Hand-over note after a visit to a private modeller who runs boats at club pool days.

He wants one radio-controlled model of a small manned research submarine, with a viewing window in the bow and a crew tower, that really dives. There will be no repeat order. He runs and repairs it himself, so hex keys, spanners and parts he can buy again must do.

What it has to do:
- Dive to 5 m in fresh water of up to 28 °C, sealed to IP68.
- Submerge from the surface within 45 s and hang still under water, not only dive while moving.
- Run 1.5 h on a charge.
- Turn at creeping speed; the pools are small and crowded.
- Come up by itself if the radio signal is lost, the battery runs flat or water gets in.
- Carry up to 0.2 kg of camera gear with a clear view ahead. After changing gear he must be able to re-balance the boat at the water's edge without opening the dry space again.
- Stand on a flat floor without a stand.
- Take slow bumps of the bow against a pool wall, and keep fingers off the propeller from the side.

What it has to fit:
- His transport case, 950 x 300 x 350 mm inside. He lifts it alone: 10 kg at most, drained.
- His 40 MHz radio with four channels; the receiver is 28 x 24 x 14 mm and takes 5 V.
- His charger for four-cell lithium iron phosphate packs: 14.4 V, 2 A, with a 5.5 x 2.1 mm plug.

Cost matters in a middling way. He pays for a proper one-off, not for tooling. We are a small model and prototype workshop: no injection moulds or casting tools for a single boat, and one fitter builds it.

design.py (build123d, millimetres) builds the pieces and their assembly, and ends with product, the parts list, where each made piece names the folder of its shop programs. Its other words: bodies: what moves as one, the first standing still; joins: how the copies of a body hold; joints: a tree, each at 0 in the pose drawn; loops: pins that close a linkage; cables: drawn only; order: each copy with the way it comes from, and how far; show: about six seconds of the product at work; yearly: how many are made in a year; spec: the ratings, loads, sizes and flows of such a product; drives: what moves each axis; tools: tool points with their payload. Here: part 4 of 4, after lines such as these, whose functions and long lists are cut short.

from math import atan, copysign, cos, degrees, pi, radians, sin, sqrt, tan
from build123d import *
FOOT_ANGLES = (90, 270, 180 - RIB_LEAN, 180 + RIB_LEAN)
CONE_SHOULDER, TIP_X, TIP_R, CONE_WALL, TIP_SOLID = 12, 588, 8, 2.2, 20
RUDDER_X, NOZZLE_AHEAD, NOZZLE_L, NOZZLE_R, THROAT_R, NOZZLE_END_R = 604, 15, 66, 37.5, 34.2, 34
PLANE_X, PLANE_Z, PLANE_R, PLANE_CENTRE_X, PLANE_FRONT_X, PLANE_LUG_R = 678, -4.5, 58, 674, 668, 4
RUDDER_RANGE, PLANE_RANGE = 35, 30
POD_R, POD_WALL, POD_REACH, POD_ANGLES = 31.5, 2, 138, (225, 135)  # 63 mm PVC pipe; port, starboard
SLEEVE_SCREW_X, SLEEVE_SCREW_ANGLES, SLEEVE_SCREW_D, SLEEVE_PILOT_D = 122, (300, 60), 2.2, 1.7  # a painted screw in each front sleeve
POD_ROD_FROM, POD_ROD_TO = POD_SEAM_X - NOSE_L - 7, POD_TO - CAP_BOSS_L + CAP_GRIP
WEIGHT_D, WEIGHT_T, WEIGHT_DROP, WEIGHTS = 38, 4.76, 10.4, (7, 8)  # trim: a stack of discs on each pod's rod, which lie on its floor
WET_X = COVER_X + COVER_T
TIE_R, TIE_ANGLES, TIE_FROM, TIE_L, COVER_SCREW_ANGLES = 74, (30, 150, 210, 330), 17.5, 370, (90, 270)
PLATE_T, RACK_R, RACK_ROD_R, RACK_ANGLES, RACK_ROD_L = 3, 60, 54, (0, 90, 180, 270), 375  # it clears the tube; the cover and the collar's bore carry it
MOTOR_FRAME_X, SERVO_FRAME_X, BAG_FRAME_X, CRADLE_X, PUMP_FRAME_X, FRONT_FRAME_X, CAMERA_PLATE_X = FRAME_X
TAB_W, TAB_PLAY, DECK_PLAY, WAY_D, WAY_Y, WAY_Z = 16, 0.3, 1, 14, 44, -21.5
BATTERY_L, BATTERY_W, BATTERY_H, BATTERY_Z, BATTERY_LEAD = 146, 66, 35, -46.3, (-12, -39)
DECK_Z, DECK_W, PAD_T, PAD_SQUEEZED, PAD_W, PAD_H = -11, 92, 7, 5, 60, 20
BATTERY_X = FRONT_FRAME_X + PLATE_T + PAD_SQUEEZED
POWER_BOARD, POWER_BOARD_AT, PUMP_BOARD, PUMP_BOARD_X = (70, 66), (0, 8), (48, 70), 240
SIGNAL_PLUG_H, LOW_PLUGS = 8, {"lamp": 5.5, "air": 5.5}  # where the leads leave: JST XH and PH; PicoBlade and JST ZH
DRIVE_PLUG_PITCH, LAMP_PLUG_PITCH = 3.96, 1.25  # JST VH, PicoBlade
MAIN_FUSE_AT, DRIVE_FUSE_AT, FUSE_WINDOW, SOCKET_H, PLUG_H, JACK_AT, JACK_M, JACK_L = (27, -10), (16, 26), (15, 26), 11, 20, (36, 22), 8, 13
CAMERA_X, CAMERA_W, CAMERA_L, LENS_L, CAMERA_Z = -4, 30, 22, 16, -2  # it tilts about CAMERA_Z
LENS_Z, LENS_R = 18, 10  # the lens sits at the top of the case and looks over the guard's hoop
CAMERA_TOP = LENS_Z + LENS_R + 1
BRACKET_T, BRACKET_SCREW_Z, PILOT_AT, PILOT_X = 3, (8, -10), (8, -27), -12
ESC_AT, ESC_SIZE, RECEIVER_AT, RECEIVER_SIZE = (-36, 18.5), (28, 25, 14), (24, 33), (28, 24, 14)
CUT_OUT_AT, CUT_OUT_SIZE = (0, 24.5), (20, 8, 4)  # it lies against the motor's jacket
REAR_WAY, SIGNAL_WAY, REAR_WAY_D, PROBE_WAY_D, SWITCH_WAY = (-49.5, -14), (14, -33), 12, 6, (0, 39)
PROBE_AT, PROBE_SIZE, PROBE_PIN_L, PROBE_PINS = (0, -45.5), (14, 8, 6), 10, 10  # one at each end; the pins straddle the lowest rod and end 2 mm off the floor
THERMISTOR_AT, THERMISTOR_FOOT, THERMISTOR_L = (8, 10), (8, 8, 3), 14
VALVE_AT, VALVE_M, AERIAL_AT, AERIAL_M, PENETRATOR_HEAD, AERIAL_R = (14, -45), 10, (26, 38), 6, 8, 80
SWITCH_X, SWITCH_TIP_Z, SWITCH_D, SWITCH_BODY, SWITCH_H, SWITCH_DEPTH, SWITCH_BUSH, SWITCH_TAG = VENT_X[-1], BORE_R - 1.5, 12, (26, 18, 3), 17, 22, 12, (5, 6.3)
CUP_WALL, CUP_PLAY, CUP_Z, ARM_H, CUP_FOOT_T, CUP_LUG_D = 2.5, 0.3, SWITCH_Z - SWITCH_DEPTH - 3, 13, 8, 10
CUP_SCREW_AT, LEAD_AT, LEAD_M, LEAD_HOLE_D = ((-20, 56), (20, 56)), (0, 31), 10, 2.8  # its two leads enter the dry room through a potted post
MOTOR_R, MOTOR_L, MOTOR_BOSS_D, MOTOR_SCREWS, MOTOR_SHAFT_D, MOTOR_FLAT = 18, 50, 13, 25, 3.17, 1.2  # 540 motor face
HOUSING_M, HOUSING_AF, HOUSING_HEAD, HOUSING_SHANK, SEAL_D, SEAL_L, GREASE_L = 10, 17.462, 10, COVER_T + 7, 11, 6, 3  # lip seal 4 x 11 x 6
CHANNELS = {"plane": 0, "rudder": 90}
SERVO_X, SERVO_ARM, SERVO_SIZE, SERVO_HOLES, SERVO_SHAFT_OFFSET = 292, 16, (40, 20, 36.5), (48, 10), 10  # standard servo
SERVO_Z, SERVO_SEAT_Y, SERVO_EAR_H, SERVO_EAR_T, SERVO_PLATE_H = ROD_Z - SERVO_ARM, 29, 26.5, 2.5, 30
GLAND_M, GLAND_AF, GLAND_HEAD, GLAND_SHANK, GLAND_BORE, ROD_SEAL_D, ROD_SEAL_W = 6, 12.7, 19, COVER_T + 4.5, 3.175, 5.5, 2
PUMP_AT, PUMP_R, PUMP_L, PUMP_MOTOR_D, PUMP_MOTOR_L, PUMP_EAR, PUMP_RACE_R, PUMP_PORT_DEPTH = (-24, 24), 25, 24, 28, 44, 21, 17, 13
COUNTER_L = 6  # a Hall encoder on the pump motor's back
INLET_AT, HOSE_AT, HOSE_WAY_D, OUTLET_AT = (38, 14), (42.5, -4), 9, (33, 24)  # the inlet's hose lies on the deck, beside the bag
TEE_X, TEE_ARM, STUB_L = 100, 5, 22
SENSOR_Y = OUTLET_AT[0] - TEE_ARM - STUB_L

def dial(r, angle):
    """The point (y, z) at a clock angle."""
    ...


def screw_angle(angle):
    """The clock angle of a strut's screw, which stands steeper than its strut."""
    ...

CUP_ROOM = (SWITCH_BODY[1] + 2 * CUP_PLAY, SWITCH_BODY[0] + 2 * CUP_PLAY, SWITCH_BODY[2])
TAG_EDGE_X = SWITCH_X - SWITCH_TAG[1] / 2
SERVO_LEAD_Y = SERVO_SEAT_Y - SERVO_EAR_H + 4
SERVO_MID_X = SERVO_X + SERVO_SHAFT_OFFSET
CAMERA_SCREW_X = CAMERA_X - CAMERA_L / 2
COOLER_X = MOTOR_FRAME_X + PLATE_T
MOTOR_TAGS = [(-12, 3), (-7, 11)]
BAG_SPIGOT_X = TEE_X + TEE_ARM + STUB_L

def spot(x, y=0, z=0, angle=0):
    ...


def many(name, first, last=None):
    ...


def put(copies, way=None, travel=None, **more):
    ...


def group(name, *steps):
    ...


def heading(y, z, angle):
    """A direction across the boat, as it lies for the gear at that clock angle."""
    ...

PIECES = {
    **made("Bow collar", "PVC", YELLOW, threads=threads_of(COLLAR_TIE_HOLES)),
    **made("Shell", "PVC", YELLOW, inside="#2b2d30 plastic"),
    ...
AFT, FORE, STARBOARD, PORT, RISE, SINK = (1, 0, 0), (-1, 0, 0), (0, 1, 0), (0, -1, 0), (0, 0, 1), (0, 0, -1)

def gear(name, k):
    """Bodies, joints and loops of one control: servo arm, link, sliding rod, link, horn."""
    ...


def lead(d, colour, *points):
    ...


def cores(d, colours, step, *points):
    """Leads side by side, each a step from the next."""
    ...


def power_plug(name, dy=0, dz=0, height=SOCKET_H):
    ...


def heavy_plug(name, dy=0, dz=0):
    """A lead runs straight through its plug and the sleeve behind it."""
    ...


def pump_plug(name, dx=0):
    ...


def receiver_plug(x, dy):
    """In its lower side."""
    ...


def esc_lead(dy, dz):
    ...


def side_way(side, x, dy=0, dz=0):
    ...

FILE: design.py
def port_run(dy, dz, turn_x, rise_x):
    """From the power board down, aft beside the battery, through the servo frame and up between the rudder's servo and a rack rod."""
    return [((turn_x, dy - WAY_Y, -8), SINK), (side_way(-1, turn_x + 12, dy, dz), AFT), (side_way(-1, BAG_FRAME_X + 6, dy, dz), AFT),
            *[((x, REAR_WAY[0] + dy, REAR_WAY[1] + dz), AFT) for x in (SERVO_FRAME_X - 12, rise_x - 13)], ((rise_x, -47.2 + dy / 2, 0), RISE)]


def about(start, end, x):
    """The apex, at x, of a lead that turns back between two plugs."""
    return (x, (start[1] + end[1]) / 2, (start[2] + end[2]) / 2), (0, end[1] - start[1], end[2] - start[2])


def loop_back(start, way, end, x):
    return [(start, way), about(start, end, x), (end, tuple(-v for v in way))]


def under_deck(x, angle, way=None):
    """A point of the aerial between the pressure tube and the shell; without a way it runs round the tube, to port."""
    return (x, *dial(AERIAL_R, angle)), way or (0, *dial(1, angle - 90))


LOOP_X, POLES = CAMERA_PLATE_X + PLATE_T + 4.5, (("red", -2.5), ("black", 2.5))
SERVO_CORES = ("brown", "red", "orange")
PLANE_GEAR, RUDDER_GEAR = gear("plane", 1), gear("rudder", 2)
SERVO_FRONT_X, RISER_X = SERVO_MID_X - SERVO_SIZE[0] / 2, SERVO_FRAME_X + PLATE_T + 3.5
RECEIVER_BACK_X, TAG_X, CUT_OUT_X = SERVO_FRAME_X + PLATE_T + RECEIVER_SIZE[2], MOTOR_FRAME_X - MOTOR_L - 3, MOTOR_FRAME_X - CUT_OUT_SIZE[2]
DECK_EDGE_Y, PUMP_BACK_X, AERIAL_TURN_X = DECK_W / 2 + 2.3, PUMP_FRAME_X + PUMP_MOTOR_L, 88
PUMP_SIDE = (PUMP_AT[0] - PUMP_MOTOR_D / 2, PUMP_AT[1])
LAMP_RUN = [((PUMP_BOARD_X - 12, 36, -31), (-1, 0.6, 0.2)), (side_way(1, BAG_FRAME_X + 6, 0, -4), FORE), (side_way(1, FRONT_FRAME_X - 6, 0, -4), FORE),
            ((FRONT_FRAME_X - 22, 28, -31), (-0.4, -1, 0)), ((CAMERA_PLATE_X + PLATE_T, *PILOT_AT), FORE), ((PILOT_X + 14, *PILOT_AT), FORE)]

# Rails
#   12.8 V, 8 A peak: battery (own protection) > 15 A fuse > drive fuse and step-down converter, all on the power board.
#   12.8 V, 2.1 A: battery > 3 A resettable fuse on the power board > pump board, which so can empty the bag when the 15 A fuse has blown.
#   Return of both: power board > lead post > main switch, which cuts every drive > lead post > power board > battery's negative lead.
#   5 V, 3 A: step-down converter on the power board > pump board > receiver > servos; and the camera.
#   5 V, 0.1 A: regulator on the pump board > its controller, the sensors and the status lamp.
#   Charging, 14.4 V, 2 A: jack on the camera plate > 2.5 A resettable fuse > 15 A fuse > battery, with the dome off.
#   The jack's return joins the battery's negative lead ahead of the main switch, so that the pack charges with the switch off.
# Loads
#   drive motor, 2.5 A running and 7 A stalled: 4 A fuse > speed controller (20 A) > thermal cut-out at the can's jacket; 16 AWG pairs.
#   pump motor, 2 A limit: 2 A resettable fuse > bridge on the pump board, two-core lead.  Servos, 1 A each: receiver, three-core leads.
#   pump counter, pressure sensor, air thermistor, both leak probes, status lamp and the receiver's fourth channel: inputs and outputs
#   of the pump board, each by a lead of its own.  The torch has its own cells.
# Plugs: no lead fits another's socket on its board
#   power board: battery XT30 male, switch XT30 female, speed controller JST VH 2, pump board XH 4, charging jack XH 2, camera PH 2.
#   pump board: supply XH 4, receiver XH 3, pump XH 2, counter PH 4, pressure PH 3, either probe PH 2, thermistor ZH 2, status lamp PicoBlade 2.
# Ballast control
#   The fill is counted, 1.55 mL to a turn of the rollers and 500 mL at most.  Zero is where the bag is sucked flat and the pressure in
#   its hose falls by 0.2 bar within a second; a like rise, from a taut bag, stops the filling.  Neither depends on the air's warmth.
#   A leak, a flat battery or a lost signal runs the pump out until that fall, or for 45 s, whatever the count says.
#   At rest the limp bag stands at the pressure of the hull's air: pumped up at the valve, pressure over absolute temperature holds if the seals do.
CABLES = [
    *[lead(2.4, colour, ((BATTERY_X, BATTERY_LEAD[0] + step, BATTERY_LEAD[1]), FORE),
           *loop_back((power_plug("battery", height=PLUG_H)[0], BATTERY_LEAD[0] + step, BATTERY_LEAD[1]), FORE, power_plug("battery", step, height=PLUG_H), LOOP_X), (power_plug("battery", step), AFT))
      for colour, step in POLES],
    *[lead(2.4, "black", *heavy_plug("switch", 0, -step), ((LOOP_X + 1, -36 + step / 2, 15 - step), (0, -1, -1)), *port_run(step, 2, LOOP_X + 3, SERVO_FRONT_X + 5),
           ((SERVO_FRONT_X + 16, -28, 36 - step), (0.6, 1, 0.3)), ((MOTOR_FRAME_X - 6, 0.6 * step, SWITCH_WAY[1] - 2), AFT), ((COOLER_X + 4, 0.6 * step, SWITCH_WAY[1] - 3), (1, 0, -0.2)),
           *[((x, 0.6 * step, LEAD_AT[1]), AFT) for x in (WET_X - HOUSING_SHANK, WET_X + PENETRATOR_HEAD)],
           *[((x, 2 * step, LEAD_AT[1]), AFT) for x in (SWITCH_X - CUP_ROOM[0] / 2 - CUP_WALL, TAG_EDGE_X)])
      for _, step in POLES],
    *[lead(2.4, colour, *heavy_plug("drive", copysign(DRIVE_PLUG_PITCH / 2, step)), ((LOOP_X - 1, -15, 43 + step / 2), (0, -1, 0.1)), ((LOOP_X - 2, -41 - step, 25), (0, -0.4, -1)), *port_run(-step, -2, LOOP_X - 1.5, SERVO_FRONT_X + 19),
           (esc_lead(-step - 7, -3), AFT))
      for colour, step in POLES],
    lead(2, "yellow", (esc_lead(8, -9), FORE), ((TAG_X + 9, -30, 7), FORE), ((TAG_X, -21, 4), STARBOARD), ((TAG_X, MOTOR_TAGS[0][0] - 0.5, MOTOR_TAGS[0][1]), STARBOARD)),
    lead(2, "blue", *loop_back(esc_lead(10, -2), FORE, (esc_lead(0, 0)[0], -6, CUT_OUT_AT[1]), MOTOR_FRAME_X - 24), ((CUT_OUT_X, -6, CUT_OUT_AT[1]), AFT)),
    lead(2, "blue", ((CUT_OUT_X, 4, CUT_OUT_AT[1]), FORE), ((TAG_X + 8, MOTOR_TAGS[1][0], 21), FORE), ((TAG_X, MOTOR_TAGS[1][0], MOTOR_TAGS[1][1] + 2), SINK)),
    lead(1.8, "white", (esc_lead(2, -2), FORE), ((SERVO_MID_X, -8, 27), (-0.2, 1, 0.1)), ((RECEIVER_BACK_X, 15, 27), FORE)),
    *cores(1, SERVO_CORES, (0, 1.1, 0), ((SERVO_FRONT_X, SERVO_LEAD_Y, SERVO_Z), FORE), ((RISER_X, SERVO_LEAD_Y, SERVO_Z + 6), RISE), (receiver_plug(RISER_X, -4), RISE)),
    *cores(1, SERVO_CORES, (0, 0.8, -0.8), ((SERVO_FRONT_X, SERVO_Z, -SERVO_LEAD_Y), FORE), ((RISER_X, SERVO_Z + 6, -SERVO_LEAD_Y), STARBOARD), (receiver_plug(RISER_X, -10), RISE)),
    lead(1.8, "white", (receiver_plug(RISER_X + 3, 4), SINK), ((RISER_X + 3, SIGNAL_WAY[0], SIGNAL_WAY[1] + 9), SINK), ((SERVO_FRAME_X, *SIGNAL_WAY), FORE), (pump_plug("receiver"), RISE)),
    lead(3, "grey", *loop_back(power_plug("pump board"), FORE, side_way(1, power_plug("pump board")[0], 0, 2), LOOP_X + 7), (side_way(1, BAG_FRAME_X + 6, 0, 2), AFT),
         ((PUMP_BOARD_X - 2, 36, -38), (0.6, -0.7, -0.3)), ((PUMP_BOARD_X + 14, 8, -41), (0.4, -1, 0.1)), (pump_plug("supply"), RISE)),
    *cores(1.4, ("red", "black"), (1.2, 0, 1.2), ((PUMP_BACK_X - 3, *PUMP_SIDE), PORT), ((PUMP_BACK_X, -47, 12), (0.2, -0.2, -1)), ((PUMP_BACK_X + 3, -DECK_EDGE_Y, -8), SINK), (side_way(-1, CRADLE_X - 1, 0, 5), AFT),
           (side_way(-1, CRADLE_X + 25, 5.5, 5), AFT), (side_way(-1, BAG_FRAME_X - 4, 5.5, 0), AFT), (side_way(-1, BAG_FRAME_X + 6, 5.5, 0), AFT), ((PUMP_BOARD_X - 6, -32, -35), AFT), (pump_plug("pump"), RISE)),
    lead(1.8, "grey", ((TEE_X + 8, SENSOR_Y - 7, OUTLET_AT[1]), AFT), ((TEE_X + 22, 16, 13), (0.2, 1, -0.3)), ((TEE_X + 26, 39, 7), (0, 1, -0.3)), ((TEE_X + 28, DECK_EDGE_Y, -7), SINK), (side_way(1, CRADLE_X - 2, 3.5, -1.5), AFT),
         (side_way(1, BAG_FRAME_X - 20, -4, 0), AFT), (side_way(1, BAG_FRAME_X + 3, -4, 0), AFT), ((PUMP_BOARD_X - 19, 25, -33), (0.1, -1, -0.2)), (pump_plug("pressure"), RISE)),
    lead(1.8, "white", ((PUMP_BACK_X + COUNTER_L / 2, *PUMP_SIDE), PORT), ((PUMP_BACK_X + 6, -47, 12), (0.1, -0.2, -1)), ((PUMP_BACK_X + 8, -DECK_EDGE_Y, -8), SINK), (side_way(-1, CRADLE_X - 1, -5.6), AFT),
         (side_way(-1, BAG_FRAME_X + 4, -5.6), AFT), ((PUMP_BOARD_X - 20, -38, -36), (0.1, 1, -0.4)), (pump_plug("counter"), RISE)),
    lead(1.5, "white", ((CRADLE_X - THERMISTOR_FOOT[2] / 2, THERMISTOR_AT[0] + THERMISTOR_FOOT[0] / 2, THERMISTOR_AT[1]), STARBOARD), ((CRADLE_X - 9, 39, 7), (-0.2, 1, -0.3)), ((CRADLE_X - 11, DECK_EDGE_Y, -7), SINK),
         (side_way(1, CRADLE_X - 1, 4, 2.5), AFT), (side_way(1, BAG_FRAME_X + 4, 4, 2.5), AFT), ((PUMP_BOARD_X - 22, 38, -37), (0, -1, -0.6)), ((PUMP_BOARD_X - 20, 12, -41), PORT), (pump_plug("air"), RISE)),
    lead(1.5, "grey", ((CAMERA_PLATE_X + PLATE_T + PROBE_SIZE[2], *PROBE_AT), AFT), ((FRONT_FRAME_X - 24, -16, -45), (0.3, -1, 0.1)), ((FRONT_FRAME_X - 16, -37, -34), (0.5, -0.6, 0.6)),
         (side_way(-1, FRONT_FRAME_X - 2, 0, -5.5), AFT), (side_way(-1, BAG_FRAME_X + 4, 0, -5.5), AFT), ((PUMP_BOARD_X - 16, -36, -33), (1, 0.8, -0.2)), (pump_plug("bow probe"), RISE)),
    lead(1.5, "grey", ((MOTOR_FRAME_X - PROBE_SIZE[2], *PROBE_AT), FORE), ((SERVO_FRAME_X - 2, *PROBE_AT), FORE), ((PUMP_BOARD_X + 6, 18, -44), (-1, 0.8, 0.2)), (pump_plug("stern probe"), RISE)),
    *[lead(1, colour, (pump_plug("lamp", k * LAMP_PLUG_PITCH), SINK), *[(Vector(point) + Vector(0, 2.5, 2) * k, way) for point, way in LAMP_RUN]) for colour, k in (("red", -0.5), ("black", 0.5))],
    lead(2, "black", (power_plug("camera", height=SIGNAL_PLUG_H), FORE), ((CAMERA_X + 6, *power_plug("camera")[1:]), FORE), ((CAMERA_X - 4, 12, CAMERA_TOP + 10), (-1, -0.3, 0)), ((CAMERA_SCREW_X - 3, 8, CAMERA_TOP), SINK)),
    *cores(1.4, ("red", "black"), (0, 0, 2.5), ((CAMERA_PLATE_X + JACK_L, *JACK_AT), AFT), (power_plug("charge", height=SIGNAL_PLUG_H), AFT)),
    lead(1.2, "white", ((RECEIVER_BACK_X, *AERIAL_AT), AFT), ((WET_X - GLAND_SHANK, *AERIAL_AT), AFT)),
    # The aerial, over 0.8 m in all, lies in the water under the deck, clear of all leads; its far end is sealed and free.
    lead(1.2, "black", ((WET_X + PENETRATOR_HEAD, *AERIAL_AT), AFT), ((WET_X + 24, 37, 53), (0, 1, 0.6)), under_deck(WET_X + PENETRATOR_HEAD, 45, FORE), under_deck(AERIAL_TURN_X + 12, 45, FORE),
         *[under_deck(AERIAL_TURN_X, angle) for angle in (35, 0, -35)], under_deck(AERIAL_TURN_X + 12, -45, AFT), under_deck(WET_X, -45, AFT)),
]


def servo_steps(name, k):
    way = heading(1, 0, CHANNELS[name])
    return [group(f"{name} servo link", put(f"Servo link-{k}"), put(f"Link bush-{k}", way, 10)),
            group(f"{name} servo", put(f"Servo plate-{k}"), put([f"Servo-{k}", f"Servo arm-{k}"], way, 40), put(many("Screw M3x12", 4 * k + 3, 4 * k + 6), way, 20),
                  put(many("Servo nut", 4 * k - 3, 4 * k), heading(-1, 0, CHANNELS[name]), 15),
                  put(f"@{name} servo link", way, 10), put(f"Link pin, thread lock-{4 * k - 3}", way, 15)),
            put(f"@{name} servo", FORE, RACK_ROD_L), put(f"Link pin, thread lock-{4 * k - 2}", way, 20)]


def link_steps(name, k):
    way = heading(1, 0, CHANNELS[name])
    return [put(f"Lock nut-{4 * k - 2}", AFT, 15), put(f"Rod head-{k}", AFT, 20),
            group(f"{name} link", put(f"{name.title()} link-1"), put(f"Lock nut-{4 * k - 1}", FORE, 15), put(f"Eye end-{3 * k - 1}", FORE, 15), put(f"Lock nut-{4 * k}", AFT, 15), put(f"Eye end-{3 * k}", AFT, 15)),
            put(f"@{name} link", way, 20), put(f"Link pin, thread lock-{4 * k - 1}", way, 20)]


def screw_way(k, way=1):
    return heading(0, way, screw_angle(POD_ANGLES[k - 1]))


def pod_group(side, k, *more):
    seats = [group(f"nut seat {n}", put(f"Nut seat-{n}"), put(f"Nut M5-{n}", screw_way(k), 10)) for n in (2 * k - 1, 2 * k)]
    return [*seats, group(f"{side} pod", put(f"{side.title()} pod tube-1"), *[put(f"@{nut_seat['group']}", screw_way(k), 12) for nut_seat in seats],
                          put(f"Front sleeve-{k}", FORE, 40), put(f"Sleeve screw-{k}", heading(0, 1, SLEEVE_SCREW_ANGLES[k - 1]), 10), put(f"Pod sleeve-{k}", AFT, 45), *more, put(f"Pod nose-{k}", FORE, 20))]


def pod_steps(side, k):
    """The screws are driven through the deck vents."""
    return [put(many("Strut washer", 2 * k - 1, 2 * k), screw_way(k, -1), 15), put(many("Strut", 2 * k - 1, 2 * k), screw_way(k), 30), put(f"@{side} pod", screw_way(k), 30),
            put(many("Strut screw, nylon patch", 2 * k - 1, 2 * k), screw_way(k, -1), 45)]


def trim_steps(k):
    """Last of all, so that the finished boat is trimmed afloat."""
    length = POD_ROD_TO - POD_ROD_FROM
    return [group(f"trim {k}", put(f"Pod cap-{k}"), put(f"Pod rod-{k}", FORE, 15), put(f"Trim nut-{2 * k}", FORE, length),
                  *[put(copy, FORE, length) for copy in (*reversed(many("Trim weight", sum(WEIGHTS[: k - 1]) + 1, sum(WEIGHTS[:k]))), f"Trim nut-{2 * k - 1}")]),
            put(f"@trim {k}", AFT, length), put(f"Dome nut-{k}", FORE, 15)]


def on_rods(copies):
    return put(copies, FORE, RACK_ROD_L)


RACK_STEPS = [
    put("Rear cover-1"),
    put(["Housing seal-1", "Inlet seal-1", "Valve seal-1", "Post seal-1", "Lead post seal-1", *many("Gland seal", 2)], AFT, 10),
    group("shaft housing", put("Shaft housing-1"), put("Shaft seal-1", AFT, 12)),
    put("@shaft housing", AFT, 25),
    put(["Water inlet-1", "Relief valve-1", "Aerial post-1", "Lead post-1", *many("Rod gland", 2)], AFT, 30),
    put(["Housing nut-1", "Inlet nut-1", "Valve nut-1", "Post nut-1", "Lead post nut-1", *many("Gland nut", 2)], FORE, 20),
    group("switch", put("Switch bracket-1"), put("Main switch-1", SINK, 60), put("Switch nut-1", RISE, 30), put("Switch boot-1", RISE, 30), put("Switch potting-1", in_place="poured")),
    put("@switch", AFT, 20),
    put(many("Bracket screw", 2), AFT, 20),
    put("Propeller shaft-1", AFT, 50),
    put("Thrust washer-1", FORE, 20),
    put(["Shaft hub-1", "Coupling disc-1", "Motor hub-1"], FORE, 20),
    put("Set screw, thread lock-2", RISE, 10),
    put(many("Push rod", 2), AFT, 60),
    put(many("Rod seal", 2), AFT, 90),
    put(many("Gland cap", 2), AFT, 90),
    put(["Lock nut-1", "Lock nut-5"], FORE, 15),
    put(["Eye end-1", "Eye end-4"], FORE, 15),
    put(many("Rack rod", 4), FORE, 15),
    on_rods(many("Short spacer", 4)),
    group("jacket", put(["Drive motor-1", "Drive motor rotor-1"]), put("Motor jacket-1", AFT, 55)),
    group("cooler", put("Cooling bar-1"), put("Cooler seal-1", AFT, 45)),
    group("motor", put("Motor frame-1"), put(many("Grommet", 2), FORE, 10), put("@cooler", AFT, 10), put(many("Cooler screw, thread lock", 2), FORE, 15),
          put("@jacket", FORE, 25), put(many("Motor screw, thread lock", 2), AFT, 15), put(["Speed controller-1", "Thermal cut-out-1", "Leak probe-2"], FORE, 10)),
    on_rods("@motor"),
    put("Set screw, thread lock-1", RISE, 10),
    *servo_steps("plane", 1),
    *servo_steps("rudder", 2),
    on_rods(many("Long spacer", 4)),
    group("radio", put("Servo frame-1"), put("Receiver-1", AFT, 10)),
    on_rods("@radio"),
    on_rods(many("Long spacer", 5, 8)),
    group("deck", put("Bag deck-1"), put(many("Board spacer", 5, 8), SINK, 10), put("Pump board-1", SINK, 20), put(many("Board screw", 5, 8), RISE, 25), put(many("Nut M3", 5, 8), SINK, 10)),
    on_rods("@deck"),
    group("bag frame", put("Bag frame-1"), put("Battery pad-2", FORE, 10)),
    on_rods("@bag frame"),
    on_rods(many("Long spacer", 9, 12)),
    on_rods("Ballast bag-1"),
    group("cradle", put("Cradle-1"), put("Air thermistor-1", FORE, 10)),
    on_rods("@cradle"),
    on_rods(many("Long spacer", 13, 16)),
    group("pump", put("Pump frame-1"), put(["Ballast pump-1", "Pump rotor-1", "Pump counter-1"], FORE, 60), put(many("Screw M3x8", 2), AFT, 15),
          put("Outlet hose-1", in_place="threaded"), put("Hose tee-1", AFT, 15), put("Pressure sensor-1", AFT, 30), put("Short hose-2", in_place="threaded")),
    on_rods("@pump"),
    put(["Inlet hose-1", "Short hose-1"], in_place="threaded"),  # hoses are bent and pushed onto their barbs
    put(many("Hose tie", 8), in_place="tied"),
    on_rods("Battery-1"),
    put("Battery pad-1", FORE, 10),
    on_rods(many("Short spacer", 5, 8)),
    group("power board", put("Front frame-1"), put(many("Board spacer", 4), FORE, 10), put("Power board-1", FORE, 20), put(many("Board screw", 4), AFT, 25), put(many("Nut M3", 4), FORE, 15)),
    on_rods("@power board"),
    on_rods(many("Front spacer", 4)),
    group("camera", put("Camera plate-1"), put("Camera bracket-1", FORE, 10), put(many("Screw M3x10", 2), FORE, 45), put(many("Nut M3", 9, 10), AFT, 10), put("Camera-1", FORE, 30),
          put("Screw M3x8-3", STARBOARD, 15), put("Screw M3x8-4", PORT, 15), put("Status lamp-1", FORE, 25), put("Charge jack-1", FORE, 20), put("Jack nut-1", AFT, 15), put("Leak probe-1", AFT, 10)),
    on_rods("@camera"),
    put(many("Nut M4", 4), FORE, 15),
]
ORDER = [
    put("Bow collar-1"),
    put(many("Insert M3x6", 3, 8), FORE, 10),
    *[put(f"Guard insert-{k}", heading(0, 1, angle), 10) for k, angle in enumerate(FOOT_ANGLES, 1)],
    put("Tube seal-1", AFT, 70),
    put("Pressure tube-1", AFT, 70),
    put(many("Tie rod", 4), AFT, 60),
    put(many("Long tie spacer", 4), AFT, TIE_L),
    put("Ring frame-1", AFT, TIE_L),
    put(many("Long tie spacer", 5, 8), AFT, TIE_L),
    put("Ring frame-2", AFT, TIE_L),
    put(many("Short tie spacer", 4), AFT, TIE_L),
    put(many("Stop nut", 4), AFT, 70),
    put(many("Washer M6", 7, 10), AFT, 70),
    group("flange", put("Rear flange-1"), put("Tube seal-2", FORE, 15), put("Cover seal-1", AFT, 10)),
    put("@flange", AFT, 60),
    group("rack", *RACK_STEPS),
    put("@rack", AFT, 450),
    put(many("Washer M6", 6), AFT, 20),
    put(many("Disc spring", 6), AFT, 20),
    put([*many("Nut M6", 4), *many("Cover screw", 2)], AFT, 30),
    put(many("Pillar stud", 4), AFT, 15),
    put(many("Cone pillar", 4), AFT, 15),
    *link_steps("plane", 1),
    *link_steps("rudder", 2),
    *pod_group("port", 1, put("Lamp cradle-1", RISE, 10), put(many("Screw M3x8", 5, 6), RISE, 40), put(many("Nut M3", 11, 12), SINK, 10)),
    *pod_group("starboard", 2),
    group("can", put("Trim can-1"), put("Keel weight-1", AFT, 100), put("Can lid-1", AFT, 15)),
    group("shell", put("Shell-1"), *pod_steps("port", 1), *pod_steps("starboard", 2), put("@can", SINK, 20), put(many("Can screw, nylon patch", 2), RISE, 30),
          put(["Lamp-1", "Lamp head-1"], heading(0, 1, -20), 30), put(many("Lamp tie", 2), in_place="tied")),
    put("@shell", AFT, 660),
    group("tail", put("Tail cone-1"), put("Upright fin-1", RISE, 50), put("Upright fin-2", SINK, 50), put("Level fin-1", STARBOARD, 50), put("Level fin-2", PORT, 50),
          put("Stern float-2", FORE, 40), put("Stern float-1", FORE, 40)),
    put("@tail", AFT, 250),
    put(many("Cone screw", 4), AFT, 50),
    put("Tail bush-1", AFT, 40),
    put("Thrust washer-2", AFT, 25),
    put("Nut M4-5", AFT, 25),
    put("Propeller-1", AFT, 120),
    put(many("Propeller guard", 2), AFT, 130),
    group("nozzle", put("Nozzle-1"), put("Horn insert-2", SINK, 10), put("Nozzle bush-1", RISE, 10), put("Nozzle bush-2", SINK, 10), put("Nozzle post-1", RISE, 10), put("Nozzle post-2", SINK, 10)),
    put("@nozzle", AFT, 130),
    put(many("Post screw, thread lock", 4), PORT, 8),
    put("Link pin, thread lock-8", SINK, 20),
    group("starboard hinge", put("Hinge block-1"), put("Insert M3x6-1", RISE, 10), put("Hinge pin-1", PORT, 15)),
    group("port hinge", put("Hinge block-2"), put("Insert M3x6-2", RISE, 10), put("Hinge pin-2", STARBOARD, 15)),
    group("plane", put("Stern plane-1"), put("Horn insert-1", STARBOARD, 10), put("Plane bush-1", STARBOARD, 10), put("Plane bush-2", PORT, 10),
          put("@starboard hinge", STARBOARD, 15), put("@port hinge", PORT, 15)),
    put("@plane", path=[[0, 0, -3.2], [60, 0, 0]]),
    put(many("Hinge screw, thread lock", 2), RISE, 20),
    put("Link pin, thread lock-4", STARBOARD, 20),
    put("Hatch spindle-1", RISE, 20),
    put("Tower-1", RISE, 100),
    put("Tower lid-1", RISE, 30),
    put("Handwheel-1", RISE, 10),
    put("Mast-1", RISE, 15),
    put("Dome seal-1", FORE, 60),
    put("Dome-1", FORE, 60),
    put("Dome ring-1", FORE, 70),
    put(many("Screw M3x12", 6), FORE, 20),
    group("guard", put("Guard hoop-1"), put(many("Guard stay", 2), SINK, 20), put("Starboard guard rib-1", (0, -1, -1), 10), put("Port guard rib-1", (0, 1, -1), 10)),
    put("@guard", FORE, 90),
    *[put(f"Guard screw-{k}", heading(0, 1, angle), 15) for k, angle in enumerate(FOOT_ANGLES, 1)],
    *trim_steps(1),
    *trim_steps(2),
]
HOSE_JOINS = [("Inlet hose-1", "Ballast pump-1"), ("Outlet hose-1", "Ballast pump-1"), ("Inlet hose-1", "Water inlet-1"), ("Outlet hose-1", "Hose tee-1"),
              ("Short hose-1", "Hose tee-1"), ("Short hose-1", "Ballast bag-1"), ("Short hose-2", "Hose tee-1"), ("Short hose-2", "Pressure sensor-1")]

product = {
    "name": "Radio-controlled model submarine",
    "yearly": 1,  # one modeller's boat
    "pieces": PIECES,
    "bodies": {
        "hull": ["Shell-1"],
        "propeller": ["Propeller-1", "Nut M4-5", "Propeller shaft-1", "Shaft hub-1", "Coupling disc-1", "Motor hub-1", *many("Set screw, thread lock", 2), *many("Thrust washer", 2), "Drive motor rotor-1"],
        "pump rotor": ["Pump rotor-1"],
        "rudder": ["Nozzle-1", *many("Nozzle bush", 2), "Horn insert-2", "Link pin, thread lock-8"],
        "plane": ["Stern plane-1", *many("Plane bush", 2), "Horn insert-1", "Link pin, thread lock-4"],
        **PLANE_GEAR[0],
        **RUDDER_GEAR[0],
    },
    "joins": [
        *[[fin, "Tail cone-1", "glue"] for fin in (*many("Upright fin", 2), *many("Level fin", 2))],  # epoxy
        *[[f"Propeller guard-{k}", f"Level fin-{k}", "glue"] for k in (1, 2)],  # epoxy
        ["Tail bush-1", "Tail cone-1", "glue"], ["Mast-1", "Tower lid-1", "glue"], ["Can lid-1", "Trim can-1", "glue"], ["Keel weight-1", "Trim can-1", "glue"], ["Status lamp-1", "Camera bracket-1", "glue"],
        *[[f"{sleeve}-{k}", f"{side} pod tube-1", "glue"] for k, side in ((1, "Port"), (2, "Starboard")) for sleeve in ("Front sleeve", "Pod sleeve")],  # PVC cement
        *[[f"Pod nose-{k}", f"Front sleeve-{k}", "glue"] for k in (1, 2)],
        *[[wire, "Guard hoop-1", "weld"] for wire in ("Starboard guard rib-1", "Port guard rib-1", *many("Guard stay", 2))],  # TIG tacks
        ["Guard stay-1", "Starboard guard rib-1", "weld"], ["Guard stay-2", "Port guard rib-1", "weld"],
        *[[f"Hinge pin-{k}", f"Hinge block-{k}", "glue"] for k in (1, 2)],  # epoxy; each pin is also shut in between two blind holes
        *[[f"{bush}-{k}", piece, "glue"] for bush, piece in (("Nozzle bush", "Nozzle-1"), ("Plane bush", "Stern plane-1")) for k in (1, 2)],  # epoxy
        *[[f"Pod rod-{k}", f"Pod cap-{k}", "glue"] for k in (1, 2)],  # epoxy, keyed by the thread
        *[join for k, side in enumerate(("Port", "Port", "Starboard", "Starboard"), 1)  # epoxy, so that nothing is loose while the screw goes in
          for join in ([f"Nut M5-{k}", f"Nut seat-{k}", "glue"], [f"Nut seat-{k}", f"{side} pod tube-1", "glue"], [f"Strut washer-{k}", "Shell-1", "glue"], [f"Strut-{k}", "Shell-1", "glue"])],
        *[[plate, "Motor frame-1", "glue"] for plate in many("Servo plate", 2)],  # epoxy takes up the tabs' play
        *[[f"Insert M3x6-{k}", f"Hinge block-{k}", "press"] for k in (1, 2)], ["Horn insert-1", "Stern plane-1", "press"], ["Horn insert-2", "Nozzle-1", "press"],  # knurled and heat-set
        *[[insert, "Bow collar-1", "press"] for insert in (*many("Insert M3x6", 3, 8), *many("Guard insert", 4))],  # knurled, pressed in cold with epoxy
        ["Shaft seal-1", "Shaft housing-1", "press"],
        *[[f"Link bush-{k}", f"Servo link-{k}", "glue"] for k in (1, 2)],  # retaining compound
        ["Tube seal-1", "Bow collar-1", "press"], ["Tube seal-2", "Rear flange-1", "press"], ["Cooler seal-1", "Cooling bar-1", "press"],  # sprung into their grooves
        *[[grommet, "Motor frame-1", "snap"] for grommet in many("Grommet", 2)],
        ["Thermal cut-out-1", "Motor frame-1", "glue"], ["Motor jacket-1", "Drive motor-1", "glue"],  # heat-conducting epoxy
        *[["Switch potting-1", piece, "glue"] for piece in ("Switch bracket-1", "Main switch-1")],

        *[[unit, frame, "glue"] for unit, frame in (("Speed controller-1", "Motor frame-1"), ("Receiver-1", "Servo frame-1"), ("Pressure sensor-1", "Pump frame-1"), ("Air thermistor-1", "Cradle-1"),
                                                    ("Leak probe-1", "Camera plate-1"), ("Leak probe-2", "Motor frame-1"),
                                                    ("Battery pad-1", "Battery-1"), ("Battery pad-2", "Bag frame-1"))],  # double-sided tape
        ["Stern float-2", "Tail cone-1", "glue"], ["Stern float-1", "Stern float-2", "glue"],  # epoxy
        *[[tie, piece, "tie"] for tie in many("Lamp tie", 2) for piece in ("Lamp-1", "Lamp cradle-1")],
        *[[hose, barb, "press"] for hose, barb in HOSE_JOINS],
        *[[f"Hose tie-{k}", hose, "tie"] for k, (hose, _) in enumerate(HOSE_JOINS, 1)],
    ],
    "joints": [
        {"name": "propeller", "type": "hinge", "on": "hull", "moves": "propeller", "at": spot(TIP_X), "axis": AFT},
        {"name": "ballast pump", "type": "hinge", "on": "hull", "moves": "pump rotor", "at": spot(PUMP_FRAME_X, *PUMP_AT), "axis": AFT},
        {"name": "rudder", "type": "hinge", "on": "hull", "moves": "rudder", "at": spot(RUDDER_X), "axis": RISE, "range": [-RUDDER_RANGE, RUDDER_RANGE]},
        {"name": "stern plane", "type": "hinge", "on": "hull", "moves": "plane", "at": spot(PLANE_X, 0, PLANE_Z), "axis": STARBOARD, "range": [-PLANE_RANGE, PLANE_RANGE]},
        *PLANE_GEAR[1],
        *RUDDER_GEAR[1],
    ],
    "loops": [*PLANE_GEAR[2], *RUDDER_GEAR[2]],
    "drives": [
        {"joint": "propeller", "by": ["Drive motor-1", "Drive motor rotor-1"], "rated": 0.05, "peak": 0.15, "speed": 22000},
        {"joint": "ballast pump", "by": ["Ballast pump-1", "Pump rotor-1"], "rated": 0.1, "peak": 0.3, "speed": 3300},
        {"joint": "rudder", "by": ["Servo-2", "Servo arm-2"], "rated": 0.3, "peak": 0.6, "speed": 260},
        {"joint": "stern plane", "by": ["Servo-1", "Servo arm-1"], "rated": 0.25, "peak": 0.5, "speed": 350},
    ],
    "tools": [{"on": "Camera-1", "at": spot(CAMERA_X - CAMERA_L - LENS_L + 1, 0, LENS_Z), "payload_kg": 0.2}],
    "cables": CABLES,
    "order": ORDER,
    "show": [
        {"move": {"ballast pump": 1080}, "seconds": 1, "steady": True},
        {"move": {"propeller": 720, "stern plane": PLANE_RANGE}, "seconds": 1, "steady": True},
        {"move": {"propeller": 1440, "stern plane": 0, "rudder": RUDDER_RANGE}, "seconds": 1, "steady": True},
        {"move": {"propeller": 2520, "rudder": -RUDDER_RANGE}, "seconds": 1.5, "steady": True},
        {"move": {"propeller": 3240, "rudder": 0, "stern plane": -PLANE_RANGE}, "seconds": 1, "steady": True},
        {"move": {"propeller": 3600, "stern plane": 0, "ballast pump": 0}, "seconds": 1, "steady": True},
    ],
    "spec": {
        "grams": 7600,
        "size": [820, None, None], "volts": 12.8, "watts": 35, "run_hours": 1.5, "depth_m": 5, "ip": 68,
        "flows": [{"of": "water", "bar": 0.5, "in": spot(WET_X + 2, *INLET_AT), "out": spot(BAG_SPIGOT_X, *OUTLET_AT), "bore": 2.5}],
    },
}
